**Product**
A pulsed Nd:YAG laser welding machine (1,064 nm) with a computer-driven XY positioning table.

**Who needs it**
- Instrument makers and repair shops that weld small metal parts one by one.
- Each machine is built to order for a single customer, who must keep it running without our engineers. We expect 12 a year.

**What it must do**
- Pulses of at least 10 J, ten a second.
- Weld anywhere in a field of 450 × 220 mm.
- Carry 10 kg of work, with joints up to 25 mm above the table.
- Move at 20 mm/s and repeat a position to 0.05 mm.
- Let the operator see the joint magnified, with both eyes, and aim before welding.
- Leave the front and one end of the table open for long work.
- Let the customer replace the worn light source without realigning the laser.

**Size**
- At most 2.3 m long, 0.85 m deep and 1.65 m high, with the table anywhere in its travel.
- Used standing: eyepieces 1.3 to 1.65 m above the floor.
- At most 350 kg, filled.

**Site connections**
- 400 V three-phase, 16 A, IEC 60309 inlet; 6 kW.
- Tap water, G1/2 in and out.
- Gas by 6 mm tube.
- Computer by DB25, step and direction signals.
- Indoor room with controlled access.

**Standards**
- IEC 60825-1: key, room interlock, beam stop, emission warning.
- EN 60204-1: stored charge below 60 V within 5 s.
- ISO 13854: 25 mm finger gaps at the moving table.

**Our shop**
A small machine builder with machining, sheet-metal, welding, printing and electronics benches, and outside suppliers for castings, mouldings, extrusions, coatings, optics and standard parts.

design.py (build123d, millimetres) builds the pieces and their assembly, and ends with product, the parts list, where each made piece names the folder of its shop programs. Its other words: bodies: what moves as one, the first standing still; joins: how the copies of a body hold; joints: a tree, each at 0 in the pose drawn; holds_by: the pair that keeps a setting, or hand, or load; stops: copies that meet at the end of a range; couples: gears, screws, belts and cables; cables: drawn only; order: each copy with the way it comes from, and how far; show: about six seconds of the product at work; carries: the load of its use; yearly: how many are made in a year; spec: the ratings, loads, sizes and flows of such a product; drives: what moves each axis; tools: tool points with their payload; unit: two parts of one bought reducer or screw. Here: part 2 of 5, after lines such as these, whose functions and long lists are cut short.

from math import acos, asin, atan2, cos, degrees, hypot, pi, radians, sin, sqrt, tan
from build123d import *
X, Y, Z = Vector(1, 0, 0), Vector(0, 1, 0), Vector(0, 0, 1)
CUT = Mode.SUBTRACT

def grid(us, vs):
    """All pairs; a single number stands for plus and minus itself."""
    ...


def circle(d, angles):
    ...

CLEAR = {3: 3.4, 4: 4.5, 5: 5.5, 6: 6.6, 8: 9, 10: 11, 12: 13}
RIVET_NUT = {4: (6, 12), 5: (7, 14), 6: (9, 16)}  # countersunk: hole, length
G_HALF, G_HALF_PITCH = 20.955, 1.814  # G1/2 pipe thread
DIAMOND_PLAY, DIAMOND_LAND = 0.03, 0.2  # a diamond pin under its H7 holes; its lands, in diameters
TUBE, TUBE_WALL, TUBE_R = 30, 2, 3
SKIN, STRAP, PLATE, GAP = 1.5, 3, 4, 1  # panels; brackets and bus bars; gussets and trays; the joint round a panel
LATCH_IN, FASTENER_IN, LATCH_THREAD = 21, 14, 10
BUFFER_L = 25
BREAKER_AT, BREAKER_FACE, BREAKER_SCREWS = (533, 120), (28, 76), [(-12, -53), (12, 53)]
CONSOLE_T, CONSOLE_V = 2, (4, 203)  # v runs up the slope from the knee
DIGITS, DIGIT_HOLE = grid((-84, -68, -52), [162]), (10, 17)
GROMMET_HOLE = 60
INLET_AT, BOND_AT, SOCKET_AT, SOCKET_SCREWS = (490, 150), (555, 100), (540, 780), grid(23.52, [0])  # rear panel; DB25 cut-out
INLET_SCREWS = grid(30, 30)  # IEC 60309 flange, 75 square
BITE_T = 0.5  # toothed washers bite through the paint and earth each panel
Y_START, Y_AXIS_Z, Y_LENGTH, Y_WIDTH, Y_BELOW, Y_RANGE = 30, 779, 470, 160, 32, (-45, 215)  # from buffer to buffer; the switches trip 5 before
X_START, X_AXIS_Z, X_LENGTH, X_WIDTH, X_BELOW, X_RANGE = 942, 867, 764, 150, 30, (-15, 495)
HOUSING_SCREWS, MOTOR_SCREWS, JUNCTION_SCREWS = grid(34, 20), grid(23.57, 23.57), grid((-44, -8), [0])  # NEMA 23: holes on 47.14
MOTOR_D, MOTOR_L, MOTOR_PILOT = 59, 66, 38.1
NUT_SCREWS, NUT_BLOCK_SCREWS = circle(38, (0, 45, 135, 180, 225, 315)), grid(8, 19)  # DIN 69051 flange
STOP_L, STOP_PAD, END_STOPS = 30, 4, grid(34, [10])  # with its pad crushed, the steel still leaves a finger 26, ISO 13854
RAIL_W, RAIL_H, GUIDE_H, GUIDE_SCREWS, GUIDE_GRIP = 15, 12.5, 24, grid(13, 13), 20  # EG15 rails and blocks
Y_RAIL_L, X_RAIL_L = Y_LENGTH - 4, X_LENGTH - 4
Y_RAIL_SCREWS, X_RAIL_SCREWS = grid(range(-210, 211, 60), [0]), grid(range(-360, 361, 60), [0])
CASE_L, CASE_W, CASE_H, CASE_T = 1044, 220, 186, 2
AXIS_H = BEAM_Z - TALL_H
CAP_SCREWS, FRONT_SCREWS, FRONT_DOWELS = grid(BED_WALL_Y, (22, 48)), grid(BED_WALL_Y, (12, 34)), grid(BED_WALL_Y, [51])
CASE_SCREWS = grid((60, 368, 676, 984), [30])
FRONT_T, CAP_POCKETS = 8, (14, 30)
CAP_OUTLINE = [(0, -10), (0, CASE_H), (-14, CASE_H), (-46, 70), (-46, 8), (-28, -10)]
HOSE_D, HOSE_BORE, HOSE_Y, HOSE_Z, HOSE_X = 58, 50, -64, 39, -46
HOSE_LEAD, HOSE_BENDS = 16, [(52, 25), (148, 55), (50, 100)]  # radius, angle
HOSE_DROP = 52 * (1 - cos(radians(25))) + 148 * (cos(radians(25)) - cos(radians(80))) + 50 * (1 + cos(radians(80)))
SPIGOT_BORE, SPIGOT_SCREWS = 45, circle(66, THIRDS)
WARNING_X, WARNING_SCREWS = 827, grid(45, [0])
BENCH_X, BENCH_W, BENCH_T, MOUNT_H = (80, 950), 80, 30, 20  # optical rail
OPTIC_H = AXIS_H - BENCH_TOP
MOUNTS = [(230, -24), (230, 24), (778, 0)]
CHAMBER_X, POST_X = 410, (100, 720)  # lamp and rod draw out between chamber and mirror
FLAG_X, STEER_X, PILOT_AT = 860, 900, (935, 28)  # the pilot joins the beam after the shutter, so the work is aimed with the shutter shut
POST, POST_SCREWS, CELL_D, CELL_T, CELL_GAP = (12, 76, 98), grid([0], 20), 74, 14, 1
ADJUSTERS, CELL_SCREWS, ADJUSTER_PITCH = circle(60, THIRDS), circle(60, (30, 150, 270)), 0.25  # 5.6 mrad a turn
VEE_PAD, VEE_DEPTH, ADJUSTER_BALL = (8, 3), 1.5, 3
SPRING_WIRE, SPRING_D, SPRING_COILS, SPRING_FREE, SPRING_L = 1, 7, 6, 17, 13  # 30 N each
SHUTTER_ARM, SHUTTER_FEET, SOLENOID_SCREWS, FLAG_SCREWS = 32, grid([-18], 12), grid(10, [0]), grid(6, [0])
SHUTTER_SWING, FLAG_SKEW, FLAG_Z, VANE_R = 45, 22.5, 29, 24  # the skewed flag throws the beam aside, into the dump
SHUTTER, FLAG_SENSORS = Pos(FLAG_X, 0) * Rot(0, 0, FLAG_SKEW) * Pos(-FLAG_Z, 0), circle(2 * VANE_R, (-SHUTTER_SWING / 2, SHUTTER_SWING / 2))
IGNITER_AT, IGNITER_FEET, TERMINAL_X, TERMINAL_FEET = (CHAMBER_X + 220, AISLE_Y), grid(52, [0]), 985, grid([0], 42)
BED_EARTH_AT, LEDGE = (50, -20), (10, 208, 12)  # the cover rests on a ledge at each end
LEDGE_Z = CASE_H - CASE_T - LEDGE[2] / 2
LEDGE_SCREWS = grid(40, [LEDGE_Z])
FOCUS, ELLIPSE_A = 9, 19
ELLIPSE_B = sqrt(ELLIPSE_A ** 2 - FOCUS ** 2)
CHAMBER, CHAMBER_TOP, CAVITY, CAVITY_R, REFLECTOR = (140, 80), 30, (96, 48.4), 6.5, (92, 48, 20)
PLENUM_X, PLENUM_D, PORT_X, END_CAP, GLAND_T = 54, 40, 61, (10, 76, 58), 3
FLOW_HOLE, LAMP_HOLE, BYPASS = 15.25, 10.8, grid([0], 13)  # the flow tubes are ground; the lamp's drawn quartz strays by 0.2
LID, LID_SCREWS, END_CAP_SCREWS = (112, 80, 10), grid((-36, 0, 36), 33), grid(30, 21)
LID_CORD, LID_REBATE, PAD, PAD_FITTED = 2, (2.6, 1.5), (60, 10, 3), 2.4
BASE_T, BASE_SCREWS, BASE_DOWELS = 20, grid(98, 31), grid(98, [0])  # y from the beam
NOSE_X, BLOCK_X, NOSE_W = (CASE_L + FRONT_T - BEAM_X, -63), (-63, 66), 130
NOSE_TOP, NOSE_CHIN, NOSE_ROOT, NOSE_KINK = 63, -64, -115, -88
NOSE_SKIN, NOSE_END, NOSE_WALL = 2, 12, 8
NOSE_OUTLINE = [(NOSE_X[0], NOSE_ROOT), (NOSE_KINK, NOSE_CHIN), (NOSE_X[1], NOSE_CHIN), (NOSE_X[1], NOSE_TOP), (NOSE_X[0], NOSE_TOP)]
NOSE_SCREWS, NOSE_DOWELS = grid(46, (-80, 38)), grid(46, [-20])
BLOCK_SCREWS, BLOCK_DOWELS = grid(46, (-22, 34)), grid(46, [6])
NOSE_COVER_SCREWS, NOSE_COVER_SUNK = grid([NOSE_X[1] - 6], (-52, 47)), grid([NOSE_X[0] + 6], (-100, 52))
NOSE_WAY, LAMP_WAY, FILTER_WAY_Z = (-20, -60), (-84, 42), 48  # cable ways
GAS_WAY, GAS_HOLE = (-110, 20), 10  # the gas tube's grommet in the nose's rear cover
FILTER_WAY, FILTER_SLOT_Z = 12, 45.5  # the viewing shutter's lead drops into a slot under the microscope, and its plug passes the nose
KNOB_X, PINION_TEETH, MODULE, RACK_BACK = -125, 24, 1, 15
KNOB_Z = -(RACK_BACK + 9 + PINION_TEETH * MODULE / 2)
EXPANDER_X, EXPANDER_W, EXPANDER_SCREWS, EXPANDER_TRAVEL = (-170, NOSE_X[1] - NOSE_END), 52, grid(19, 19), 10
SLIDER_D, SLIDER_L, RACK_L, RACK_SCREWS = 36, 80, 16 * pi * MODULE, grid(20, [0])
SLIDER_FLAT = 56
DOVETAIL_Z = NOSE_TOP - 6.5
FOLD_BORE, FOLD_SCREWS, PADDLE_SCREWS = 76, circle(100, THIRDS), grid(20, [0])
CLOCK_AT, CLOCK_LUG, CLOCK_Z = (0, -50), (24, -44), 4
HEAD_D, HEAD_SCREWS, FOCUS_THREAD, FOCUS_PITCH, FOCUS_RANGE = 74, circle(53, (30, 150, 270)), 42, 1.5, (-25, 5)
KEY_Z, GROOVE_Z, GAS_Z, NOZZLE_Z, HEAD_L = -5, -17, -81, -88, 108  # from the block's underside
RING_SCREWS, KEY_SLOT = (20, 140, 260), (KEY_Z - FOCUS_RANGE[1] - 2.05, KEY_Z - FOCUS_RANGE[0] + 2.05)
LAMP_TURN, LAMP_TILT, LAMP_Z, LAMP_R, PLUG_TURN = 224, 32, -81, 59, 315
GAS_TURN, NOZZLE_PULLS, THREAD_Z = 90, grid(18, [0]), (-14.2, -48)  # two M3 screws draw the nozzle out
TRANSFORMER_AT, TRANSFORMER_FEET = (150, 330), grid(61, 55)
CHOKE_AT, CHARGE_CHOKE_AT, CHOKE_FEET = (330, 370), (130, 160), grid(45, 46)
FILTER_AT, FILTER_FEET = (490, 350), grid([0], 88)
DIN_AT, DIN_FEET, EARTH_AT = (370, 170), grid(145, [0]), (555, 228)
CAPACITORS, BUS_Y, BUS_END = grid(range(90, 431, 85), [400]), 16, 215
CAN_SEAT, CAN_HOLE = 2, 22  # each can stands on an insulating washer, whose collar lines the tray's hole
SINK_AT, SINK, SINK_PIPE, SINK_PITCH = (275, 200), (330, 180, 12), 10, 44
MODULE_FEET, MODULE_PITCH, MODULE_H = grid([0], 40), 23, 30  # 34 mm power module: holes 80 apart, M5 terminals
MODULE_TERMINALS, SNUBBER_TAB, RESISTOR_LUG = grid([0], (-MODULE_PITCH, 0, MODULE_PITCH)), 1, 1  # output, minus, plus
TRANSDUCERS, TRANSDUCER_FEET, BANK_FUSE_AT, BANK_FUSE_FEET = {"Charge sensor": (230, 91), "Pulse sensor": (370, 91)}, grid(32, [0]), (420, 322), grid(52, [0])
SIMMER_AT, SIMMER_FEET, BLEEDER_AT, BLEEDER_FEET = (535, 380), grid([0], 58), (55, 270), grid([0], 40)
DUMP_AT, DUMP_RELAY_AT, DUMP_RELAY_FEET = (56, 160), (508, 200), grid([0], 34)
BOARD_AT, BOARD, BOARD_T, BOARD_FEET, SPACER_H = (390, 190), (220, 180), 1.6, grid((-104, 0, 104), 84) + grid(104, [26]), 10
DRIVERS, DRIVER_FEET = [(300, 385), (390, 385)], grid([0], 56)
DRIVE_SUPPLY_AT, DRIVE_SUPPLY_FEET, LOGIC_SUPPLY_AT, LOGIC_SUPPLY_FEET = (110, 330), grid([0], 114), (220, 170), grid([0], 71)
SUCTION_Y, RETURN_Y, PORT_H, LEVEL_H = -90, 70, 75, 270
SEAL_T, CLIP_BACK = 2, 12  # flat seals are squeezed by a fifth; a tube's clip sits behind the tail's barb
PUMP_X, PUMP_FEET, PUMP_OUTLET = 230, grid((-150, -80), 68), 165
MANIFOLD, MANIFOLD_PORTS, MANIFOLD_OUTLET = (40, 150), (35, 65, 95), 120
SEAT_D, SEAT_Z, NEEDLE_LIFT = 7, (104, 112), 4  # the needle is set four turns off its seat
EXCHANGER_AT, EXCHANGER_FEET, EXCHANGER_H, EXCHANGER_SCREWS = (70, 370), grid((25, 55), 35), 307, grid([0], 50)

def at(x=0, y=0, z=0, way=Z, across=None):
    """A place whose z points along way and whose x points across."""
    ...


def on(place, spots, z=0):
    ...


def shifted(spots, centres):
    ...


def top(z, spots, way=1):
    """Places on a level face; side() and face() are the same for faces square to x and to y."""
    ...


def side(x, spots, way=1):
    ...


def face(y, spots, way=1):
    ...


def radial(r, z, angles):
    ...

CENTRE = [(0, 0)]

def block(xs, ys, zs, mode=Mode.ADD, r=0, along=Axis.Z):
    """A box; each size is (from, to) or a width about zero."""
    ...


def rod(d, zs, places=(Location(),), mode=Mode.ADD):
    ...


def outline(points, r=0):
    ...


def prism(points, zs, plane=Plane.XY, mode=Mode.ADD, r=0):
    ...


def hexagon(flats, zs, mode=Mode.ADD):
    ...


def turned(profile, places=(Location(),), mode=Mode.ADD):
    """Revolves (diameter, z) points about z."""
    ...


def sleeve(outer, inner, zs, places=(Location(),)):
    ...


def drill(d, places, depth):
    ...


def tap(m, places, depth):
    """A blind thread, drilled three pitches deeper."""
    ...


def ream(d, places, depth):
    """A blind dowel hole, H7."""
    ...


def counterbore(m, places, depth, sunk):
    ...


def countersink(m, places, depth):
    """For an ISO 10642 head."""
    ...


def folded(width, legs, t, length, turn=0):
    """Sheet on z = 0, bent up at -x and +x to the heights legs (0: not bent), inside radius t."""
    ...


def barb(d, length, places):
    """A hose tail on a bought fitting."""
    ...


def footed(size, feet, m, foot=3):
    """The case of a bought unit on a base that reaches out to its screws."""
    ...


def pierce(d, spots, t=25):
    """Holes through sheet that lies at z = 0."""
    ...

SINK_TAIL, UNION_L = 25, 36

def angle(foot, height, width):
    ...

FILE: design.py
def make_emitter_cover():  # Built upside down, its roof on z = 0.
    with BuildPart() as part:
        folded(CASE_W, (CASE_H - 16, CASE_H - 4), CASE_T, CASE_L - 1, 90)  # the rear skirt is shorter and clears the brake's ram
        drill(CLEAR[4] + 0.5, face(-CASE_W / 2, [(x - CASE_L / 2, CASE_H - z) for x, z in CASE_SCREWS], -1), CASE_T)
        pierce(CLEAR[4], shifted(WARNING_SCREWS, [(WARNING_X - CASE_L / 2, 0)]), CASE_T)
        pierce(10, [(WARNING_X - CASE_L / 2, 0)], CASE_T)
    return part.part


def make_cover_ledge():
    with BuildPart() as part:
        block(*LEDGE)
        drill(CLEAR[4], side(LEDGE[0] / 2, shifted(LEDGE_SCREWS, [(0, -LEDGE_Z)])), LEDGE[0])
    return part.part


def make_rear_cap():
    with BuildPart() as part:
        prism(CAP_OUTLINE, (-CASE_W / 2 - 1, CASE_W / 2 + 1), Plane.XZ)
        for depth, height in zip(CAP_POCKETS, (155, 90)):
            block((-depth, 0), 188, (9, height), CUT, 11, Axis.X)
        turned([(0, 0), (51, 0), (50, -0.5), (50, -12), (SPIGOT_BORE, -12), (SPIGOT_BORE, -20), (0, -20)], side(HOSE_X, [(HOSE_Y, HOSE_Z)], -1), CUT)
        counterbore(6, side(HOSE_X, CAP_SCREWS, -1), -HOSE_X, 8)
        tap(4, side(0, LEDGE_SCREWS), 8)
    return part.part


def make_front_plate():
    with BuildPart() as part:
        block((0, FRONT_T), CASE_W + 2, (0, CASE_H), r=3, along=Axis.X)
        drill(30, side(FRONT_T, [(0, AXIS_H)]), FRONT_T)
        drill(16, side(FRONT_T, shifted([NOSE_WAY], [(0, AXIS_H)])), FRONT_T)
        countersink(6, side(FRONT_T, FRONT_SCREWS), FRONT_T)
        drill(4, side(FRONT_T, LEDGE_SCREWS), FRONT_T)
        drill(CLEAR[6], side(FRONT_T, shifted(NOSE_SCREWS, [(0, AXIS_H)])), FRONT_T)
        drill(5, side(FRONT_T, FRONT_DOWELS + shifted(NOSE_DOWELS, [(0, AXIS_H)])), FRONT_T)
    return part.part


CAP_SPIGOT = [(SPIGOT_BORE, -12), (49, -12), (50.09, -11), (50.09, 0), (HOSE_BORE, 0), (HOSE_BORE, 14), (HOSE_BORE - 2, 15), (SPIGOT_BORE, 15)]  # pressed in 0.09 tight
PANEL_SPIGOT = [(SPIGOT_BORE, -6), (78, -6), (78, 0), (HOSE_BORE, 0), (HOSE_BORE, 24), (HOSE_BORE - 2, 25), (SPIGOT_BORE, 25)]


def make_cap_spigot():
    with BuildPart() as part:
        turned(CAP_SPIGOT)
    return part.part


def make_panel_spigot():
    with BuildPart() as part:
        turned(PANEL_SPIGOT)
        drill(4, top(0, SPIGOT_SCREWS), 6)
    return part.part


# ======== Resonator
RAIL_MOUNT = [(CLEAR[8], 0), (29, 0), (30, 0.5), (30, MOUNT_H - 5), (20, MOUNT_H), (CLEAR[8], MOUNT_H)]
UNDER_BENCH = shifted(POST_SCREWS, grid(POST_X, [0])) + [PILOT_AT, (STEER_X, PILOT_AT[1]), (STEER_X, 0)]


def make_rail_mount():
    with BuildPart() as part:
        turned(RAIL_MOUNT)
    return part.part


def make_optical_rail():
    with BuildPart() as part:
        block(BENCH_X, BENCH_W, (-BENCH_T, 0))
        counterbore(8, top(0, MOUNTS), BENCH_T, 10)
        counterbore(5, top(-BENCH_T, UNDER_BENCH, -1), BENCH_T, 10)
        tap(4, on(SHUTTER, SHUTTER_FEET), 9)
        tap(6, top(0, shifted(BASE_SCREWS, [(CHAMBER_X, 0)])), 14)
        drill(5, top(0, shifted(BASE_DOWELS, [(CHAMBER_X, 0)])), 10)
    return part.part


FOCI = grid(FOCUS, [0])


def make_chamber_base():  # Takes the lid's through-bolts; it is dowelled to the rail and screwed down from above.
    with BuildPart() as part:
        block(2 * BASE_SCREWS[-1][0] + 20, (-FOCUS - CHAMBER[1] / 2, BENCH_W / 2), (0, BASE_T), r=3)
        pierce(6, shifted(LID_SCREWS, [(0, -FOCUS)]))
        counterbore(6, top(BASE_T, BASE_SCREWS), BASE_T, 7)
        pierce(5, BASE_DOWELS)
    return part.part


def make_pump_chamber():  # Water enters one end's plenum, runs through both flow tubes and the reflector, and leaves at the other.
    with BuildPart() as part:
        block(*CHAMBER, (BASE_T - OPTIC_H, CHAMBER_TOP))
        block(*CAVITY, (-REFLECTOR[2], CHAMBER_TOP), CUT, CAVITY_R)
        block(*(v + 2 * LID_REBATE[0] for v in CAVITY), (CHAMBER_TOP - LID_REBATE[1], CHAMBER_TOP), CUT, CAVITY_R + LID_REBATE[0])
        for way in (-1, 1):
            end, depth = way * CHAMBER[0] / 2, CHAMBER[0] / 2 - PLENUM_X
            turned([(0, 0), (48, 0), (48, -1.6), (PLENUM_D, -1.6), (PLENUM_D, -depth), (0, -depth)], side(end, CENTRE, way), CUT)
            drill(5, side(end, END_CAP_SCREWS, way), 14)  # for brass inserts
        drill(FLOW_HOLE, side(PLENUM_X, FOCI), 2 * PLENUM_X)
        drill(4, side(PLENUM_X, BYPASS), 2 * PLENUM_X)
        drill(10, face(-CHAMBER[1] / 2, grid(PORT_X, [0]), -1), CHAMBER[1] / 2)
        drill(CLEAR[6], top(CHAMBER_TOP, LID_SCREWS), CHAMBER_TOP + OPTIC_H)
    return part.part


def make_chamber_lid():  # It seats on the chamber's top, over the O-ring; its boss holds the reflector down through a soft pad.
    with BuildPart() as part:
        block(LID[0], LID[1], (0, LID[2]), r=3)
        block(CAVITY[0] - 0.4, CAVITY[1] - 0.4, (REFLECTOR[2] + PAD_FITTED - CHAMBER_TOP, 0), r=CAVITY_R)
        pierce(CLEAR[6], LID_SCREWS)
    return part.part


def make_lid_seal():
    with BuildPart() as part:
        out = LID_REBATE[0] - LID_CORD / 2
        x, y = CAVITY[0] / 2 + out, CAVITY[1] / 2 + out
        with BuildSketch(Plane.YZ * Pos(y, 0)):
            Circle(LID_CORD / 2)
        sweep(path=outline([(-x, -y), (x, -y), (x, y), (-x, y)], CAVITY_R + out).outer_wire())
    return part.part


def make_reflector_pad():
    with BuildPart() as part:
        block(PAD[0], PAD[1], (0, PAD[2]), r=2)
    return part.part


def make_end_reflector():  # Closes the cavity and shades the acrylic; both flow tubes pass through it.
    with BuildPart() as part:
        block(2 * ELLIPSE_A + 2, 2 * REFLECTOR[2], (0, SKIN), r=1)
        pierce(FLOW_HOLE, FOCI)
        pierce(4, BYPASS)
    return part.part


def make_reflector():  # Half of the elliptical cavity.
    with BuildPart() as part:
        block(REFLECTOR[0], REFLECTOR[1], (-REFLECTOR[2], 0))
        chamfer(part.edges().filter_by(Axis.Z), 5.5)
        with BuildSketch(Plane.YZ):
            Ellipse(ELLIPSE_A, ELLIPSE_B)
        extrude(amount=REFLECTOR[0], both=True, mode=CUT)
    return part.part


def make_chamber_cap():
    with BuildPart() as part:
        block(END_CAP[1], END_CAP[2], (0, END_CAP[0]), r=3)
        rod(PLENUM_D - 0.1, (-2, 0))  # its pilot
        pierce(CLEAR[4], END_CAP_SCREWS)
        pierce(LAMP_HOLE, FOCI[:1])
        pierce(10.2, FOCI[1:])
        turned([(0, 0), (14.3, 0), (13.3, -0.5), (13.3, -3), (0, -3)], top(END_CAP[0], FOCI), CUT)
    return part.part


def make_gland_plate():  # Keeps the O-rings in.
    with BuildPart() as part:
        block(END_CAP[1], END_CAP[2], (0, GLAND_T), r=3)
        pierce(CLEAR[4], END_CAP_SCREWS)
        pierce(LAMP_HOLE + 0.4, FOCI)
    return part.part


# The seal goes on over the 15 degree nose; the collar passes the flow tube and stands 0.8 off the cap, so the rod is never clamped end-on
ROD_COLLAR = (19, 22.2)
ROD_HOLDER = [(6.4, 0), (9, 0), (10, 1.5), (10, ROD_COLLAR[0]), (11.4, ROD_COLLAR[0]), (11.4, ROD_COLLAR[1]), (10, ROD_COLLAR[1]), (10, 41), (8.4, 44), (5.5, 44), (5.5, 5), (6.4, 5)]


def make_rod_holder():
    with BuildPart() as part:
        turned(ROD_HOLDER)
    return part.part


def make_mirror_post():
    with BuildPart() as part:
        block(POST[0], POST[1], (-OPTIC_H, POST[2] - OPTIC_H), r=2, along=Axis.X)
        drill(14, side(POST[0] / 2, CENTRE), POST[0])
        drill(30.2, side(POST[0] / 2, CENTRE), 1.5)
        drill(4, side(POST[0] / 2, CELL_SCREWS), POST[0])
        drill(VEE_PAD[0] + 0.1, side(POST[0] / 2, ADJUSTERS), VEE_PAD[1])
        tap(5, top(-OPTIC_H, POST_SCREWS, -1), 12)
    return part.part


def optic_seat(mouth, clear):
    """From the mouth inward: M27 x 1 for the ring, its run-out, and the seat of a 25 optic."""
    return [(27, mouth), (27, mouth - 6), (25.9, mouth - 6), (25.9, mouth - 9), (25.1, mouth - 9), (25.1, mouth - 11), (clear, mouth - 11)]


MIRROR_CELL = [(20, 0), (CELL_D - 1, 0), (CELL_D, 0.5), (CELL_D, CELL_T - 0.5), (CELL_D - 1, CELL_T), *optic_seat(CELL_T, 20)]


def make_mirror_cell():  # Three springs press its ball-tipped adjusters into the post's three vees; the O-ring only keeps dust out.
    with BuildPart() as part:
        turned(MIRROR_CELL)
        pierce(CLEAR[4], CELL_SCREWS)
        pierce(6, ADJUSTERS)
    return part.part


def make_cell_spring():
    with BuildPart() as part:
        sleeve(SPRING_D, SPRING_D - 2 * SPRING_WIRE, (0, SPRING_L))
    return part.part


def make_pilot_post():
    with BuildPart() as part:
        block(16, 22, (-OPTIC_H, 14), r=2, along=Axis.X)
        drill(12.1, side(8, CENTRE), 16)
        drill(4, top(14, CENTRE), 14)
        tap(5, top(-OPTIC_H, CENTRE, -1), 12)
    return part.part


def make_shutter_bracket():
    with BuildPart() as part:
        with Locations(Pos(-15, 6) * Rot(0, 0, 180)):
            add(angle(30, OPTIC_H - 13, 52))
        drill(8, side(0, shifted(FLAG_SENSORS, [(0, OPTIC_H - SHUTTER_ARM)])), STRAP)
        pierce(CLEAR[4], SHUTTER_FEET, STRAP)
        drill(CLEAR[3], side(0, shifted(SOLENOID_SCREWS, [(0, OPTIC_H - SHUTTER_ARM)])), STRAP)
    return part.part


def make_shutter_flag():  # A gilded mirror. Its vane stands before one sensor when it is shut, and before the other when it is open.
    with BuildPart() as part:
        prism([(-10, -6), (10, -6), (10, 6), (5, 12), (5, SHUTTER_ARM - 12), (9, SHUTTER_ARM - 8), (9, SHUTTER_ARM + 9), (-9, SHUTTER_ARM + 9), (-9, SHUTTER_ARM - 8), (-5, SHUTTER_ARM - 12), (-5, 12), (-10, 6)], (0, SKIN), r=2)
        with Locations(Rot(0, 0, -SHUTTER_SWING / 2)):
            block((0, VANE_R + 5), 10, (0, SKIN), r=2)
        pierce(CLEAR[3], FLAG_SCREWS)
    return part.part


# ======== Nose, expander and fold mirror ========
def make_nose():  # A frame, open at both sides under its covers.
    with BuildPart() as part:
        half, (left, right) = NOSE_W / 2 - NOSE_SKIN, NOSE_X
        prism(NOSE_OUTLINE, (-half, half), Plane.XZ)
        window = [(left + NOSE_END, NOSE_ROOT + NOSE_END), (NOSE_KINK - 2, NOSE_CHIN + NOSE_WALL), (right - NOSE_END, NOSE_CHIN + NOSE_WALL), (right - NOSE_END, NOSE_TOP - NOSE_WALL), (left + NOSE_END, NOSE_TOP - NOSE_WALL)]
        prism(window, (-half, half), Plane.XZ, CUT, 10.5)
        drill(25, side(right, CENTRE), right - left)
        drill(16, side(left, [NOSE_WAY], -1), NOSE_END)
        drill(6, side(left, NOSE_SCREWS, -1), NOSE_END)
        drill(5, side(left, NOSE_DOWELS, -1) + side(right, BLOCK_DOWELS), NOSE_END)
        drill(CLEAR[6], side(right, BLOCK_SCREWS), NOSE_END)
        drill(FILTER_WAY, side(right, [(0, FILTER_WAY_Z)]), 2 * NOSE_END)
        counterbore(4, side(right, EXPANDER_SCREWS), NOSE_END, 4.5)
        drill(8, top(NOSE_CHIN + 20, [LAMP_WAY]), 40)
        for way in (-1, 1):
            tap(3, face(way * half, NOSE_COVER_SCREWS + NOSE_COVER_SUNK, way), 7.5)
    return part.part


def nose_cover(way):
    prism([(min(x, NOSE_X[1] - 0.8), z) for x, z in NOSE_OUTLINE], (-NOSE_SKIN / 2, NOSE_SKIN / 2), r=1)
    pierce(CLEAR[3], NOSE_COVER_SCREWS)
    countersink(3, top(way * NOSE_SKIN / 2, NOSE_COVER_SUNK, way), NOSE_SKIN)  # flush, with painted heads


def make_nose_front_cover():
    with BuildPart() as part:
        nose_cover(1)
        pierce(12, [(KNOB_X, KNOB_Z)])
    return part.part


def make_nose_rear_cover():
    with BuildPart() as part:
        nose_cover(-1)
        pierce(GAS_HOLE, [GAS_WAY])
    return part.part


def make_expander_body():  # The rack runs in its slot and stops at the slot's ends
    with BuildPart() as part:
        floor, reach = KNOB_Z - 9, RACK_L / 2 + EXPANDER_TRAVEL
        block(EXPANDER_X, EXPANDER_W, (floor, EXPANDER_W / 2))
        drill(SLIDER_D, side(EXPANDER_X[1], CENTRE), EXPANDER_X[1] - EXPANDER_X[0])
        drill(40.1, side(EXPANDER_X[1], CENTRE), 8)
        with Locations((KNOB_X, 0)):
            block(2 * reach - 2, 10.2, (floor, -12), CUT)
            block(30, (-6, 16), (floor, KNOB_Z + 14), CUT, 3.5)
            for way in (-1, 1):
                block((way * reach, way * (reach - 8)), 18, (floor, -12), CUT, 3.5)
        drill(6, face(EXPANDER_W / 2, [(KNOB_X, KNOB_Z)]), EXPANDER_W)
        drill(10, face(-EXPANDER_W / 2, [(KNOB_X, KNOB_Z)], -1), JOURNAL)
        tap(4, side(EXPANDER_X[1], EXPANDER_SCREWS), 10)
    return part.part


SLIDER = [(16, 0), (SLIDER_D - 1.06, 0), (SLIDER_D - 0.06, 0.5), (SLIDER_D - 0.06, SLIDER_L - 0.5), (SLIDER_D - 1.06, SLIDER_L), *optic_seat(SLIDER_L, 16)]


def make_lens_slider():
    with BuildPart() as part:
        turned(SLIDER)
        block((RACK_BACK, SLIDER_D), SLIDER_D, (0, SLIDER_FLAT), CUT)
        drill(3, side(RACK_BACK, [(0, SLIDER_FLAT / 2 + x) for x, _ in RACK_SCREWS]), RACK_BACK)
    return part.part


JOURNAL, CLIP_Z = 14, EXPANDER_W + 0.75
KNOB_SHAFT = [(0, -52), (9, -52), (9.95, -51.5), (9.95, JOURNAL), (5.95, JOURNAL), (5.95, CLIP_Z), (5, CLIP_Z), (5, CLIP_Z + 0.75), (5.95, CLIP_Z + 0.75), (5.95, CLIP_Z + 2.5), (5, CLIP_Z + 3), (0, CLIP_Z + 3)]
SHAFT_FLATS = [(4.4, (-50, -42)), (2.4, (EXPANDER_W / 2 + 6, EXPANDER_W / 2 + 14))]
KNOB = [(10, 0), (27, 0), (28, 0.5), (28, 13), (25, 15), (0, 15), (0, 12), (10, 12)]


def make_knob_shaft():  # Flats take the set screws of knob and pinion.
    with BuildPart() as part:
        turned(KNOB_SHAFT)
        for height, zs in SHAFT_FLATS:
            block((height, 6), 10, zs, CUT)
    return part.part


def make_expander_knob():
    with BuildPart() as part:
        turned(KNOB)
        drill(4, radial(14, 6, [0]), 14)
    return part.part


def make_mirror_block():
    with BuildPart() as part:
        block(BLOCK_X, NOSE_W, (NOSE_CHIN, NOSE_TOP))
        drill(FOLD_BORE, face(NOSE_W / 2, CENTRE), NOSE_W / 2 + 33)
        drill(86.2, face(NOSE_W / 2, CENTRE), 1.5)
        drill(25, side(BLOCK_X[0], CENTRE, -1), -BLOCK_X[0])
        drill(46, top(NOSE_CHIN, CENTRE, -1), -NOSE_CHIN)
        turned([(0, 0), (57, 0), (56, -0.5), (56, -12), (50.2, -12), (50.2, -19.6), (40, -19.6), (40, -NOSE_TOP), (0, -NOSE_TOP)], top(NOSE_TOP, CENTRE), CUT)  # ring dovetail, viewing shutter
        drill(6, side(BLOCK_X[1], [(0, DOVETAIL_Z)]), BLOCK_X[1])
        drill(CLEAR[6], side(BLOCK_X[1], [(0, DOVETAIL_Z)]), 20)
        tap(4, top(NOSE_CHIN, HEAD_SCREWS, -1), 10)
        block((BLOCK_X[0], 0), FILTER_WAY, (FILTER_SLOT_Z, NOSE_TOP), CUT)
        ream(5, face(NOSE_W / 2, [CLOCK_AT]), 9)
        tap(6, side(BLOCK_X[0], BLOCK_SCREWS, -1), 15)
        ream(5, side(BLOCK_X[0], BLOCK_DOWELS, -1), 9)
        tap(4, face(NOSE_W / 2, FOLD_SCREWS), 10)
    return part.part


FOLD_FLANGE = [(0, -4), (FOLD_BORE - 2, -4), (FOLD_BORE - 0.1, -3), (FOLD_BORE - 0.1, 0), (112, 0), (112, 7), (110, 8), (0, 8)]


def make_fold_flange():
    with BuildPart() as part:
        turned(FOLD_FLANGE)
        pierce(5, FOLD_SCREWS)
        countersink(5, on(Rot(0, 0, 45), PADDLE_SCREWS, 8), 12)
        pierce(7, [CLOCK_AT])
        for way in (-1, 1):
            block((way * CLOCK_LUG[0] / 2, way * 60), (-60, CLOCK_LUG[1]), 20, CUT, 3.2)
        drill(3, side(CLOCK_LUG[0] / 2, [(CLOCK_AT[1], CLOCK_Z)]), CLOCK_LUG[0])
    return part.part


def make_fold_paddle():  # Carries the fold mirror with its face in the plane z = 0
    with BuildPart() as part:
        root = NOSE_W / 2 + CELL_GAP - 4
        block(64, (-31, root), 12, r=2)
        drill(50.2, top(6, CENTRE), 6)
        drill(46, top(6, CENTRE), 12)
        tap(5, face(root, PADDLE_SCREWS), 11)
    return part.part


# ======== Focusing head: z from the mirror block's underside ========
HEAD_MOUNT = [(40, 18), (45, 18), (45.95, 17.5), (45.95, 0), (HEAD_D, 0), (HEAD_D, -12), (65.95, -12), (65.95, GROOVE_Z + 2.05), (61.6, GROOVE_Z + 2.05), (61.6, GROOVE_Z - 2.05), (65.95, GROOVE_Z - 2.05), (65.95, -25.5), (65, -26),
              (FOCUS_THREAD + 0.6, -26), (FOCUS_THREAD + 0.6, -8.5), (41, -8.5), (40, -8)]
FOCUS_RING = [(67, -12.2), (HEAD_D - 1, -12.2), (HEAD_D, -12.7), (HEAD_D, -45), (HEAD_D - 2, -46), (FOCUS_THREAD, -46), (FOCUS_THREAD, -26.2), (66, -26.2), (66, -12.7)]
BARREL = [(30, 30), (39, 30), (39.94, 29.5), (39.94, THREAD_Z[0] + 1), (FOCUS_THREAD, THREAD_Z[0]), (FOCUS_THREAD, THREAD_Z[1]), (39.5, THREAD_Z[1]), (39.5, -52), (68, -52), (70, -53), (70, 2 - HEAD_L), (66, -HEAD_L),
          (47, -HEAD_L), (46, 1 - HEAD_L), (46, NOZZLE_Z), (44, NOZZLE_Z), (44, -75), (42, -75), (42, -58), (40.9, -58), (40.9, -55), (30, -55)]
NOZZLE = [(38, 0), (45, 0), (45.94, -1), (45.94, -3), (42.7, -3), (42.7, -5.7), (45.94, -5.7), (45.94, -19.5), (45, -20), (22, -20), (22, -18)]  # recessed in the barrel


def make_head_mount():
    with BuildPart() as part:
        turned(HEAD_MOUNT)
        counterbore(4, top(-26, HEAD_SCREWS, -1), 26, 4.5)
        drill(4, radial(HEAD_D / 2, KEY_Z, [90]), HEAD_D / 2)
    return part.part


def make_focus_ring():
    with BuildPart() as part:
        turned(FOCUS_RING)
        drill(4, radial(HEAD_D / 2, GROOVE_Z, RING_SCREWS), 10)
    return part.part


def make_lens_barrel():
    with BuildPart() as part:
        turned(BARREL)
        block(4.1, (17, 21), KEY_SLOT, CUT, 2, Axis.Y)  # ends the focus travel
        drill(5, radial(35, GAS_Z, [GAS_TURN, PLUG_TURN]), 20)
        tap(6, radial(35, LAMP_Z, [LAMP_TURN]), 8)
        drill(4, radial(35, NOZZLE_Z - 13, [90]), 20)
    return part.part


def make_gas_nozzle():  # Its flow keeps fume off the cover glass.
    with BuildPart() as part:
        turned(NOZZLE)
        tap(3, top(-HEAD_L - NOZZLE_Z, NOZZLE_PULLS, -1), 5)
    return part.part


# ======== Bought: fasteners ========
def shank(m, length):
    return [(m, 0.1 * m - length), (0.8 * m, -length), (0, -length)]


def make_cap_screw(m, length):
    with BuildPart() as part:
        head = {3: 5.5, 4: 7, 5: 8.5, 6: 10, 8: 13, 10: 16}[m]
        turned([(0, m), (0.9 * head, m), (head, 0.9 * m), (head, 0), (m, 0), *shank(m, length)])
        hexagon(0.8 * m, (0.45 * m, m), CUT)
    return part.part


def make_button_screw(m, length):
    with BuildPart() as part:
        turned([(0, 0.55 * m), (0.8 * m, 0.55 * m), (1.5 * m, 0.35 * m), (1.9 * m, 0.08 * m), (1.9 * m, 0), (m, 0), *shank(m, length)])
        hexagon(0.62 * m, (0.15 * m, m), CUT)
    return part.part


def make_pan_screw(m, length):
    with BuildPart() as part:
        turned([(0, 0.78 * m), (1.2 * m, 0.78 * m), (2 * m, 0.35 * m), (2 * m, 0), (m, 0), *shank(m, length)])
        block(m, 0.22 * m, (0.3 * m, m), CUT)
        block(0.22 * m, m, (0.3 * m, m), CUT)
    return part.part


def make_sunk_screw(m, length):
    with BuildPart() as part:
        turned([(0, 0), (2.24 * m, 0), (m, -0.62 * m), *shank(m, length)])
        hexagon(0.62 * m, (-0.44 * m, 0), CUT)
    return part.part


def make_set_screw(m, length):
    with BuildPart() as part:
        turned([(0, 0), (m, 0), *shank(m, length)])
        hexagon(m / 2, (-0.4 * length, 0), CUT)
    return part.part


def make_nut(m):
    with BuildPart() as part:
        flats, height = {4: (7, 3.2), 5: (8, 4.7), 6: (10, 5.2), 8: (13, 6.8), 12: (18, 6)}[m]
        hexagon(flats, (0, height))
        pierce(m, CENTRE)
    return part.part


def make_rivet_nut(m):  # Its bulge behind the wall is left off
    with BuildPart() as part:
        d, length = RIVET_NUT[m]
        turned([(m, 0), (d + 3, 0), (d, -1.5), (d, -length), (m, -length)])
    return part.part


def make_lock_nut(m):
    with BuildPart() as part:
        hexagon(round(1.15 * m + 2), (0, 2 + m // 10))
        pierce(m, CENTRE)
    return part.part


def make_dowel(d, length):
    with BuildPart() as part:
        turned([(0, 0), (d - 1, 0), (d, 0.5), (d, length - 0.5), (d - 1, length), (0, length)])
    return part.part


def make_diamond_pin(d, length, shank):  # The head bears on two lands across y, and lets its hole lie 0.07 off along x
    head, land = d - DIAMOND_PLAY, DIAMOND_LAND * d
    corner = sqrt(head ** 2 - land ** 2) / 2
    with BuildPart() as part:
        add(make_dowel(head, length))
        for way in (-1, 1):
            relief = [(0.35 * d, 0), (land / 2, corner), (land / 2, d), (d, d), (d, -d), (land / 2, -d), (land / 2, -corner)]
            prism([(way * x, way * y) for x, y in relief], (shank, length), mode=CUT)
    return part.part

def make_o_ring(bore, cord):
    with BuildPart() as part:
        Torus((bore + cord) / 2, cord / 2)
    return part.part


def make_panel_stud():
    with BuildPart() as part:
        rod(4, (0, 10))
    return part.part


def make_wave_washer():  # Drawn flat at its fitted height
    with BuildPart() as part:
        sleeve(12, 6.4, (0, 0.7))
    return part.part


def make_thrust_washer():
    with BuildPart() as part:
        sleeve(14, 8, (0, 1))
    return part.part


def make_weld_stud():
    with BuildPart() as part:
        turned([(0, 0), (12, 0), (12, 1.5), (4, 1.5), (4, 12), (0, 12)])
    return part.part


def make_flat_seal(bore, d):
    with BuildPart() as part:
        sleeve(d, bore, (0, SEAL_T))
    return part.part


def make_tube_clip(d):  # Closed: it squeezes the tube's wall by a fifth.
    with BuildPart() as part:
        sleeve(d + 0.6, d - 0.8, (-3.5, 3.5))
        block((d / 2 - 0.2, d / 2 + 3), 4, 7)
    return part.part


def make_glide_pad():
    with BuildPart() as part:
        block(20, 44, (0, 1), r=2)
    return part.part


def make_washer():
    with BuildPart() as part:
        sleeve(18, 6.4, (0, 1.6))
    return part.part


def make_toothed_washer():
    with BuildPart() as part:
        sleeve(11, 6.4, (0, 0.7))
        pierce(1.6, circle(11, range(0, 360, 45)))
    return part.part


def make_earthing_washer():
    with BuildPart() as part:
        sleeve(8, 4.3, (0, BITE_T))
        pierce(1.2, circle(8, range(0, 360, 45)))
    return part.part


def make_plain_washer():
    with BuildPart() as part:
        sleeve(12, 6.4, (0, 1.6))
    return part.part


def make_thread_insert():
    with BuildPart() as part:
        sleeve(5, 4, (-8, 0))
    return part.part


def make_e_clip():
    with BuildPart() as part:
        sleeve(11, 5, (0, 0.7))
        block((0, 6), 4.1, 2, CUT)
    return part.part


def make_board_spacer():
    with BuildPart() as part:
        hexagon(5.5, (0, SPACER_H))
        rod(3, (-6, 0))
        drill(3, top(SPACER_H, CENTRE), 7)
    return part.part


def make_earth_stud():
    with BuildPart() as part:
        hexagon(13, (0, 8))
        rod(6, (-11, 22))
    return part.part


# ======== Bought: cabinet fittings and console ========
def make_tube_insert():  # Its ribs are 0.8 oversize when free, and are drawn as pressed in
    with BuildPart() as part:
        block(TUBE, TUBE, (-3, 0), r=TUBE_R)
        block(23, 23, (0, 25), r=2)
        for z in (0, 9, 15, 21):
            block(TUBE - 2 * TUBE_WALL, TUBE - 2 * TUBE_WALL, (z, z + 3), r=2)
        pierce(12, CENTRE)
    return part.part


def make_levelling_foot():
    with BuildPart() as part:
        turned([(0, 0), (28, 0), (28, 2), (18, 3), (0, 3)])
        hexagon(14, (3, 6))
        rod(12, (6, 45))
    return part.part


def make_grommet():
    with BuildPart() as part:
        turned([(48, -4), (GROMMET_HOLE + 1, -4), (GROMMET_HOLE + 3, -SKIN / 2), (GROMMET_HOLE, -SKIN / 2), (GROMMET_HOLE, SKIN / 2), (GROMMET_HOLE + 8, SKIN / 2), (GROMMET_HOLE + 6, 4), (48, 4)])
    return part.part


def make_tube_grommet():
    with BuildPart() as part:
        t = NOSE_SKIN / 2
        turned([(6, -3), (GAS_HOLE + 1, -3), (GAS_HOLE + 2, -t), (GAS_HOLE, -t), (GAS_HOLE, t), (GAS_HOLE + 4, t), (GAS_HOLE + 3, 3), (6, 3)])
    return part.part


def latch_housing(flange):
    turned([(6.1, -22), (LATCH_THREAD, -22), (LATCH_THREAD, 0), (flange, 0), (flange - 1, 2), (6.1, 2)])


def latch_spindle(head):
    turned([(0, 5), (head - 2, 5), (head, 4), (head, 2), (6, 2), (6, -22.05), (9, -22.05), (9, -TUBE), (0, -TUBE)])
    block(6, 6, (-TUBE - 2, -TUBE))
    drill(4, top(-TUBE - 2, CENTRE, -1), 9.5)


def make_latch_housing():
    with BuildPart() as part:
        latch_housing(18)
    return part.part


def make_latch_wing():
    with BuildPart() as part:
        latch_spindle(14)
        block(18, 4, (4, 15), r=1.5)
    return part.part


def make_fastener_housing():
    with BuildPart() as part:
        latch_housing(14)
    return part.part


def make_fastener_head():
    with BuildPart() as part:
        latch_spindle(12)
        block(12, 1.5, (3.5, 5), CUT)
    return part.part


def make_latch_cam():
    with BuildPart() as part:
        block((-32, 6), 12, (0, 2), r=3)
        block(6.05, 6.05, 6, CUT)
        for way in (-1, 1):
            prism([(2.5 * way, 2), (6 * way, 2), (6 * way, 0.6)], (-32, -18), Plane.YZ, CUT)
    return part.part


def make_pedestal_knob():
    with BuildPart() as part:
        turned([(0, -15), (4, -15), (4, 0), (12, 0), (12, 5), (20, 6), (20, 14), (17, 16), (0, 16)])
        rod(4, (5, 16), top(0, circle(22, range(0, 360, 45))), CUT)
    return part.part


def make_breaker():
    with BuildPart() as part:
        block(60, 124, (-55, 0), r=3)
        block(*BREAKER_FACE, (0, 7), r=1)
        block(24, (16, 28), (7, 20), r=2, along=Axis.X)
        drill(4, top(0, BREAKER_SCREWS), 8)
    return part.part


def make_mains_inlet():
    with BuildPart() as part:
        block(75, 75, (0, 6), r=6)
        pierce(CLEAR[5], INLET_SCREWS)
        turned([(0, -25), (50, -25), (50, 0), (64, 0), (64, 50), (58, 50), (58, 12), (0, 12)])
        rod(6, (12, 42), top(0, circle(30, range(0, 360, 72))))
    return part.part


def make_computer_socket():
    with BuildPart() as part:
        block(53, 12.5, (-4, 0), r=1)
        block(38.5, 10, (-10, 6), r=2)
        drill(3, top(0, SOCKET_SCREWS), 4)
    return part.part


def make_stop_button():
    with BuildPart() as part:
        turned([(0, -42), (20, -42), (20, -14), (22, -14), (22, 0), (29, 0), (29, 7), (20, 8), (20, 14), (38, 14), (38, 20), (33, 24), (20, 26.5), (0, 27)])
    return part.part


def make_start_button():
    with BuildPart() as part:
        turned([(0, -42), (20, -42), (20, -14), (22, -14), (22, 0), (25, 0), (24, 7), (19, 7), (19, 11), (14, 13), (0, 13)])
    return part.part


def make_key_switch():
    with BuildPart() as part:
        turned([(0, -42), (20, -42), (20, -14), (22, -14), (22, 0), (29, 0), (28, 8), (0, 8)])
        block(2.4, 22, (8, 30), r=1)
    return part.part


def make_interlock_socket():
    with BuildPart() as part:
        turned([(0, -20), (20, -20), (20, 0), (25, 0), (25, 3), (18, 3), (18, 26), (15, 28), (0, 28)])
    return part.part


def make_gas_valve():  # Its inlet stands out through the panel, whose inner face is z = 0.
    with BuildPart() as part:
        block(28, 28, (-40, 0), r=3)
        rod(24, (14, 44), [at(0, 0, -22, Y)])
        sleeve(20, 6, (0, 16))
        rod(12, (-50, -40))
    return part.part


def make_digit_switch():
    with BuildPart() as part:
        block(DIGIT_HOLE[0] + 2, DIGIT_HOLE[1] + 3, (0, 2), r=0.5)
        block(DIGIT_HOLE[0] - 0.2, DIGIT_HOLE[1] - 0.2, (-28, 0))
        edge = DIGIT_HOLE[1] / 2
        prism([(-edge - 0.4, -CONSOLE_T), (edge + 0.4, -CONSOLE_T), (edge - 0.1, -6), (0.1 - edge, -6)], (-3, 3), Plane.YZ)
        for way in (-1, 1):
            block(12, (way * (edge - 1), way * (edge - 2)), (-16, -1), CUT)
        block(7, (5, 8), (2, 4))
        block(7, (-6, 3), (1.5, 2), CUT)
    return part.part


def make_toggle_switch():
    with BuildPart() as part:
        block(8, 13, (-14, 0))
        turned([(0, 0), (6, 0), (6, 8), (2.6, 8), (3.4, 18), (0, 19)])
    return part.part


def make_indicator():
    with BuildPart() as part:
        turned([(0, -16), (6, -16), (6, 0), (8, 0), (7, 2), (4, 4), (0, 4.5)])
    return part.part


def make_cable_gland():
    with BuildPart() as part:
        turned([(9, -10), (20, -10), (20, 0), (25, 0), (25, 22), (20, 27), (14, 45), (9, 45)])
    return part.part


def make_oil_plug():
    with BuildPart() as part:
        turned([(0, -10), (15, -10), (16.5, -9), (16.5, 0), (21, 0), (20, 3), (0, 4)])
    return part.part


def make_table_connector():
    with BuildPart() as part:
        turned([(0, -20), (20, -20), (20, 0), (24, 0), (24, 3), (18, 3), (18, 17), (15, 19), (0, 19)])
        rod(13, (0, 26), [at(0, 0, 11, -X)])
    return part.part


def make_hose():
    with BuildPart() as part:
        with BuildLine():
            run = Line((0, 0), (-HOSE_LEAD, 0))
            for r, turn in HOSE_BENDS:
                run = JernArc(run @ 1, run % 1, r, turn)
            Line(run @ 1, (-HOSE_X - 3, -HOSE_DROP))
        with BuildSketch(Plane.YZ):
            Circle(HOSE_D / 2)
            Circle(HOSE_BORE / 2, mode=CUT)
        sweep()
    return part.part


def make_hose_clip():
    with BuildPart() as part:
        sleeve(HOSE_D + 1.4, HOSE_D, (-4.5, 4.5))
        block((HOSE_D / 2 + 0.2, HOSE_D / 2 + 8), 18, 9, r=2, along=Axis.Y)
    return part.part


# ======== Bought: electrics
def wound_core(width, stack, height, feet):
    footed((width, stack, height), feet, 6)
    block(0.6 * width, stack + 44, (0.2 * height, 0.8 * height), r=14)
    block(0.6 * width, 16, (height, height + 14))


def make_transformer():
    with BuildPart() as part:
        wound_core(160, 90, 140, TRANSFORMER_FEET)
    return part.part


def make_choke():
    with BuildPart() as part:
        wound_core(130, 72, 120, CHOKE_FEET)
    return part.part


def make_charge_choke():
    with BuildPart() as part:
        wound_core(130, 72, 110, CHOKE_FEET)
    return part.part


def make_mains_filter():
    with BuildPart() as part:
        footed((70, 160, 70), FILTER_FEET, 4)
    return part.part


def make_din_rail():  # EN 60715, 35 x 7.5
    with BuildPart() as part:
        prism([(s * y, z) for s in (1, -1) for y, z in [(13.5, 0), (13.5, 6.5), (17.5, 6.5), (17.5, 7.5), (12.5, 7.5), (12.5, 1)][::s]], (-155, 155), Plane.YZ)
        pierce(CLEAR[4], DIN_FEET)
    return part.part


def rail_device(width, depth, height):
    block(width, depth, (4, 0.7 * height))
    block(width, 45, (0.7 * height, height))
    block(width, 35, (6.5, 7.5), CUT)
    block(width, 33, (0, 7.5), CUT)


def make_contactor():
    with BuildPart() as part:
        rail_device(56, 84, 90)
    return part.part


def make_pump_contactor():
    with BuildPart() as part:
        rail_device(45, 84, 70)
    return part.part


def make_pump_breaker():
    with BuildPart() as part:
        rail_device(45, 84, 78)
    return part.part


def make_control_fuse():
    with BuildPart() as part:
        rail_device(36, 84, 70)
    return part.part


def make_terminal_strip():
    with BuildPart() as part:
        rail_device(62, 64, 50)
    return part.part


def make_capacitor():
    with BuildPart() as part:
        turned([(0, -16), (12, -16), (12, 0), (76, 0), (76, 141), (72, 143), (0, 143)])
        rod(13, (143, 149), top(0, grid([0], BUS_Y)))
        drill(5, top(149, grid([0], BUS_Y)), 10)
    return part.part


def make_can_washer():
    with BuildPart() as part:
        turned([(12.2, 0.5 - PLATE), (CAN_HOLE - 0.4, 0.5 - PLATE), (CAN_HOLE - 0.4, 0), (80, 0), (80, CAN_SEAT), (12.2, CAN_SEAT)])
    return part.part


def make_can_nut():
    with BuildPart() as part:
        rod(30, (0, 3))
        hexagon(19, (3, 14))
        drill(12, top(0, CENTRE, -1), 12)
    return part.part


def power_module(width):
    footed((width, 66, MODULE_H - 4), MODULE_FEET, 5, 6)
    rod(11, (MODULE_H - 4, MODULE_H), top(0, MODULE_TERMINALS))


def make_rectifier():
    with BuildPart() as part:
        power_module(54)
    return part.part


def make_transistor_module():
    with BuildPart() as part:
        power_module(34)
        drill(5, top(MODULE_H, MODULE_TERMINALS[1:]), 10.5)
    return part.part


def make_blocking_diode():
    with BuildPart() as part:
        power_module(34)
    return part.part


def make_snubber():  # Its tabs are screwed straight onto the module's plus and minus.
    with BuildPart() as part:
        block((-43, -9), (MODULE_PITCH / 2 - 28, MODULE_PITCH / 2 + 28), (0, 45), r=2)
        with Locations(*MODULE_TERMINALS[1:]):
            block((-10, 6), 13, (0, SNUBBER_TAB))
        pierce(CLEAR[5], MODULE_TERMINALS[1:])
    return part.part


def make_snubber_resistor():  # Its lugs lie on the snubber's tabs, under the same screws.
    with BuildPart() as part:
        block((6, 14), (-4, MODULE_PITCH + 4), (0, 8), r=2)
        with Locations(*MODULE_TERMINALS[1:]):
            block((-5, 8), 10, (0, RESISTOR_LUG))
        pierce(CLEAR[5], MODULE_TERMINALS[1:])
    return part.part


def make_current_sensor():
    with BuildPart() as part:
        footed((50, 28, 40), TRANSDUCER_FEET, 4)
    return part.part


def make_bank_fuse():
    with BuildPart() as part:
        footed((90, 32, 46), BANK_FUSE_FEET, 4)
    return part.part


def make_simmer_supply():
    with BuildPart() as part:
        footed((64, 100, 70), SIMMER_FEET, 4)
    return part.part


def make_bleeder():
    with BuildPart() as part:
        footed((28, 66, 26), BLEEDER_FEET, 4)
    return part.part


def make_dump_resistor():
    with BuildPart() as part:
        footed((40, 66, 40), BLEEDER_FEET, 4)
    return part.part


def make_dump_relay():
    with BuildPart() as part:
        footed((54, 54, 60), DUMP_RELAY_FEET, 4)
    return part.part


def make_stepper_driver():
    with BuildPart() as part:
        footed((76, 100, 34), DRIVER_FEET, 4)
        with Locations(*grid(range(-28, 29, 8), [0])):
            block(4, 60, (26, 34), CUT)
    return part.part


def make_drive_supply():
    with BuildPart() as part:
        footed((115, 215, 30), DRIVE_SUPPLY_FEET, 4)
    return part.part


def make_logic_supply():
    with BuildPart() as part:
        footed((97, 129, 30), LOGIC_SUPPLY_FEET, 4)
    return part.part


def make_igniter():
    with BuildPart() as part:
        footed((90, 44, 56), IGNITER_FEET, 4)
    return part.part


def make_plug_box():
    with BuildPart() as part:
        footed((36, 70, 26), TERMINAL_FEET, 4)
    return part.part


# ======== Bought: cooler
def make_pump():  # Its origin is under the impeller.
    with BuildPart() as part:
        turned([(0, -185), (100, -185), (116, -175), (116, -50), (132, -50), (132, -25), (110, -25), (110, 15), (90, 22), (0, 22)], side(0, [(0, PORT_H)]))
        block((-165, -65), 156, (0, 3))
        drill(CLEAR[6], top(3, PUMP_FEET), 3)
        block((-155, -75), 60, (3, 30))
        block((-145, -85), 60, (PORT_H + 45, PORT_H + 85), r=4)
        barb(19, 28, side(22, [(0, PORT_H)]))
        rod(32, (PORT_H, PUMP_OUTLET))
        sleeve(G_HALF, 14, (PUMP_OUTLET, PUMP_OUTLET + 12))
    return part.part


def make_manifold():  # The restrictor block on the pump's outlet: water rises past the sensors and through the needle's seat, and leaves at the side. G1/2 at both ends, M10 x 1 elsewhere.
    with BuildPart() as part:
        width, height = MANIFOLD
        block(width, width, (0, height))
        turned([(0, 0), (14, 0), (14, SEAT_Z[0]), (SEAT_D, SEAT_Z[0]), (SEAT_D, SEAT_Z[1]), (14, SEAT_Z[1]), (14, height), (0, height)], mode=CUT)
        turned([(0, 0), (G_HALF, 0), (G_HALF, -15), (19.1, -15), (19.1, -20), (0, -23.5)], top(height, CENTRE) + top(0, CENTRE, -1), CUT)
        drill(10, face(width / 2, grid([0], MANIFOLD_PORTS)) + face(-width / 2, [(0, MANIFOLD_OUTLET)], -1), width / 2)
    return part.part


def probe(length):
    rod(10, (-11, 0))
    hexagon(17, (0, 8))
    rod(15, (8, length))


def make_pressure_switch():
    with BuildPart() as part:
        probe(40)
    return part.part


def make_temperature_sensor():
    with BuildPart() as part:
        probe(40)
        rod(4, (-19, 0))
    return part.part


def make_conductivity_sensor():
    with BuildPart() as part:
        probe(40)
        rod(1.5, (-19, 0), top(0, grid(2, [0])))
    return part.part


def make_restrictor_bonnet():
    with BuildPart() as part:
        hexagon(27, (0, 10))
        rod(G_HALF, (-12, 0))
        pierce(9.05, CENTRE)
    return part.part


def make_restrictor_needle():
    with BuildPart() as part:
        shut = SEAT_Z[1] + NEEDLE_LIFT - MANIFOLD[1]  # where the cone is as wide as the seat
        turned([(0, shut - 6), (SEAT_D - 4, shut - 6), (SEAT_D + 2, shut + 3), (SEAT_D + 2, 16), (30, 16), (30, 24), (26, 26), (0, 26)])
    return part.part


def make_flow_switch():  # On the exchanger's inlet: it sees only water that has come back from the laser.
    with BuildPart() as part:
        sleeve(G_HALF, 14, (-12, 0))
        block(30, 30, (0, 60), r=4)
        barb(11, 22, top(60, CENTRE))
    return part.part


def make_pipe_union():  # The pipe ends at z = 0.
    with BuildPart() as part:
        hexagon(19, (-17, -3))
        rod(15, (-3, 4))
        hexagon(17, (4, UNION_L - 22))
        drill(SINK_PIPE, top(0, CENTRE), 17)
        pierce(7.5, CENTRE)
        barb(11, 22, top(UNION_L - 22, CENTRE))
    return part.part


def tank_elbow(reach):
    rod(34, (-6, 0))
    rod(26, (-reach - 13, 0))
    rod(26, (0, 30), [at(0, 0, -reach, Y)])
    rod(G_HALF, (0, 18))
    barb(19, 20, top(18, CENTRE))


def make_water_filter():
    with BuildPart() as part:
        tank_elbow(60)
        turned([(0, 30), (64, 30), (64, 45), (58, 45), (58, 185), (64, 185), (64, 200), (0, 200)], [at(0, 0, -60, Y)])
    return part.part


def make_deioniser():
    with BuildPart() as part:
        tank_elbow(70)
        turned([(0, 30), (96, 30), (96, 170), (88, 170), (88, 150), (0, 150)], [at(0, 0, -70, Y)])
    return part.part


def make_level_switch():
    with BuildPart() as part:
        turned([(0, 20), (10, 20), (10, 0), (20, 0), (20, -5), (10, -5), (10, -20), (17, -20), (17, -55), (0, -55)])
    return part.part


def make_filler_cap():  # One narrow bead grips the lid; it is pulled by its knob.
    with BuildPart() as part:
        turned([(3, -10), (48, -10), (49.6, -8), (49.6, -6.5), (50.8, -5.5), (50.8, -3.5), (49.6, -2.5), (49.6, 0), (60, 0), (60, 3), (22, 4), (22, 18), (38, 20), (38, 26), (3, 26)])
    return part.part


EXCHANGER_TAILS = {"to tank": (-20, -75, 22), "tap in": (20, -75, 16), "tap out": (20, 75, 16)}  # x, y, tube
EXCHANGER_INLET = (-20, 75, 76)


def make_heat_exchanger():  # Laser water on the front ports, whose inlet is a G1/2 socket; tap water on the rear ones.
    with BuildPart() as part:
        block(84, 206, (0, 60), r=14)
        for x, y, d in EXCHANGER_TAILS.values():
            barb(d - 3, 26, top(60, [(x, y)]))
        drill(6, top(0, EXCHANGER_SCREWS, -1), 10)
        sleeve(28, G_HALF, (-16, 0), [Pos(*EXCHANGER_INLET)])
    return part.part


def make_water_port():
    with BuildPart() as part:
        hexagon(30, (0, 8))
        rod(G_HALF, (-20, 22))
        pierce(13, CENTRE)
    return part.part


def make_water_valve():
    with BuildPart() as part:
        block(32, 32, (0, 50), r=3)
        rod(30, (16, 56), [at(0, 0, 28, Y)])
        drill(G_HALF, top(0, CENTRE, -1), 14)
        barb(13, 20, top(50, CENTRE))
    return part.part


def make_hose_tail():
    with BuildPart() as part:
        hexagon(25, (0, 18))
        drill(G_HALF, top(0, CENTRE, -1), 14)
        pierce(9.5, CENTRE)
        barb(13, 20, top(18, CENTRE))
    return part.part


# ======== Bought: stage drives ========
def make_stepper():  # NEMA 23 flange on z = 0, round frame behind it.
    with BuildPart() as part:
        block(56.4, 56.4, (-5, 0), r=4)
        turned([(8, 1.6), (MOTOR_PILOT, 1.6), (MOTOR_PILOT, -5), (MOTOR_D, -5), (MOTOR_D, -16), (MOTOR_D - 2, -16), (MOTOR_D - 2, -52), (MOTOR_D, -52), (MOTOR_D, 2 - MOTOR_L), (MOTOR_D - 4, -MOTOR_L),
                (30, -MOTOR_L), (28, 2 - MOTOR_L), (18, 2 - MOTOR_L), (16, -MOTOR_L), (0, -MOTOR_L), (0, -61), (8, -61), (8, -54), (30.4, -54), (30.4, -10), (8, -10)])
        rod(8, (-6, 2), mode=CUT)
        drill(CLEAR[4], top(0, MOTOR_SCREWS), 5)
        drill(5, top(-MOTOR_L, circle(42, (30, 150, 270)), -1), 2)
    return part.part


def make_stepper_rotor():
    with BuildPart() as part:
        turned([(0, 21), (6.35, 21), (6.35, 1), (7.95, 1), (7.95, -10.05), (30, -10.05), (30, -53.95), (7.95, -53.95), (7.95, -60), (0, -60)])
    return part.part


def make_coupling():
    with BuildPart() as part:
        turned([(10, 0), (25, 0), (25, 9), (21, 9), (21, 21), (25, 21), (25, 30), (6.35, 30), (6.35, 15), (10, 15)])
    return part.part


def ball_screw(length):
    """Journals of 12 and 10, M12 x 1 for the lock nut; the ball track is left plain"""
    turned([(0, -49), (9, -49), (10, -48.5), (10, -32), (12, -32), (12, -4), (16, -4), (16, length + 0.5), (10, length + 0.5), (10, length + 8), (9, length + 8.5), (0, length + 8.5)])


def make_y_ball_screw():
    with BuildPart() as part:
        ball_screw(Y_LENGTH)
    return part.part


def make_x_ball_screw():
    with BuildPart() as part:
        ball_screw(X_LENGTH)
    return part.part


def make_ball_nut():
    with BuildPart() as part:
        turned([(16.1, -10), (48, -10), (48, 0), (28, 0), (28, 32), (16.1, 32)])
        block(50, 40, 100, Mode.INTERSECT)
        pierce(CLEAR[5], NUT_SCREWS)
    return part.part


def make_bearing_nut():
    with BuildPart() as part:
        turned([(12, 0), (17, 0), (17, 1), (21, 1), (21, 8), (12, 8)])
        rod(3, (1, 8), top(0, circle(21, range(0, 360, 90))), CUT)
    return part.part


def make_thrust_outer():
    with BuildPart() as part:
        sleeve(28, 17.2, (0, 8))
    return part.part


def make_thrust_inner():
    with BuildPart() as part:
        sleeve(17.1, 12, (0, 8))
    return part.part


def make_tail_outer():
    with BuildPart() as part:
        sleeve(26, 15.2, (0, 8))
    return part.part


def make_tail_inner():
    with BuildPart() as part:
        sleeve(15.1, 10, (0, 8))
    return part.part


PROFILE_RAIL = [(s * (RAIL_W / 2 - groove), z) for s in (1, -1) for groove, z in [(0, 0), (0, 5), (2, 7), (2, 8), (0, 10), (0, RAIL_H)][::s]]
RAIL_SUNK = 5.3


def guide_rail(length, screws):  # EGR15U
    prism(PROFILE_RAIL, (-length / 2, length / 2), Plane.YZ)
    counterbore(4, top(RAIL_H, screws), RAIL_H, RAIL_SUNK)


def make_profile_rail():
    with BuildPart() as part:
        guide_rail(X_RAIL_L, X_RAIL_SCREWS)
    return part.part


def make_y_rail():
    with BuildPart() as part:
        guide_rail(Y_RAIL_L, Y_RAIL_SCREWS)
    return part.part


def make_profile_block():  # EGH15CA
    with BuildPart() as part:
        block(57, 34, (4.5, GUIDE_H))
        prism([(y * 1.005, z + 0.04 * (z > 12)) for y, z in PROFILE_RAIL], (-30, 30), Plane.YZ, CUT)
        drill(4, top(GUIDE_H, GUIDE_SCREWS), 6.5)
    return part.part


def make_buffer():
    with BuildPart() as part:
        rod(15, (0, BUFFER_L))
        rod(4, (-6, 0))
    return part.part


def make_end_stop():
    with BuildPart() as part:
        hexagon(12, (0, STOP_L - STOP_PAD))
        rod(11, (STOP_L - STOP_PAD, STOP_L))
        rod(4, (-6, 0))
    return part.part


def make_cover_sensor():  # Its face is at z = 0.
    with BuildPart() as part:
        rod(12, (0, 35))
    return part.part
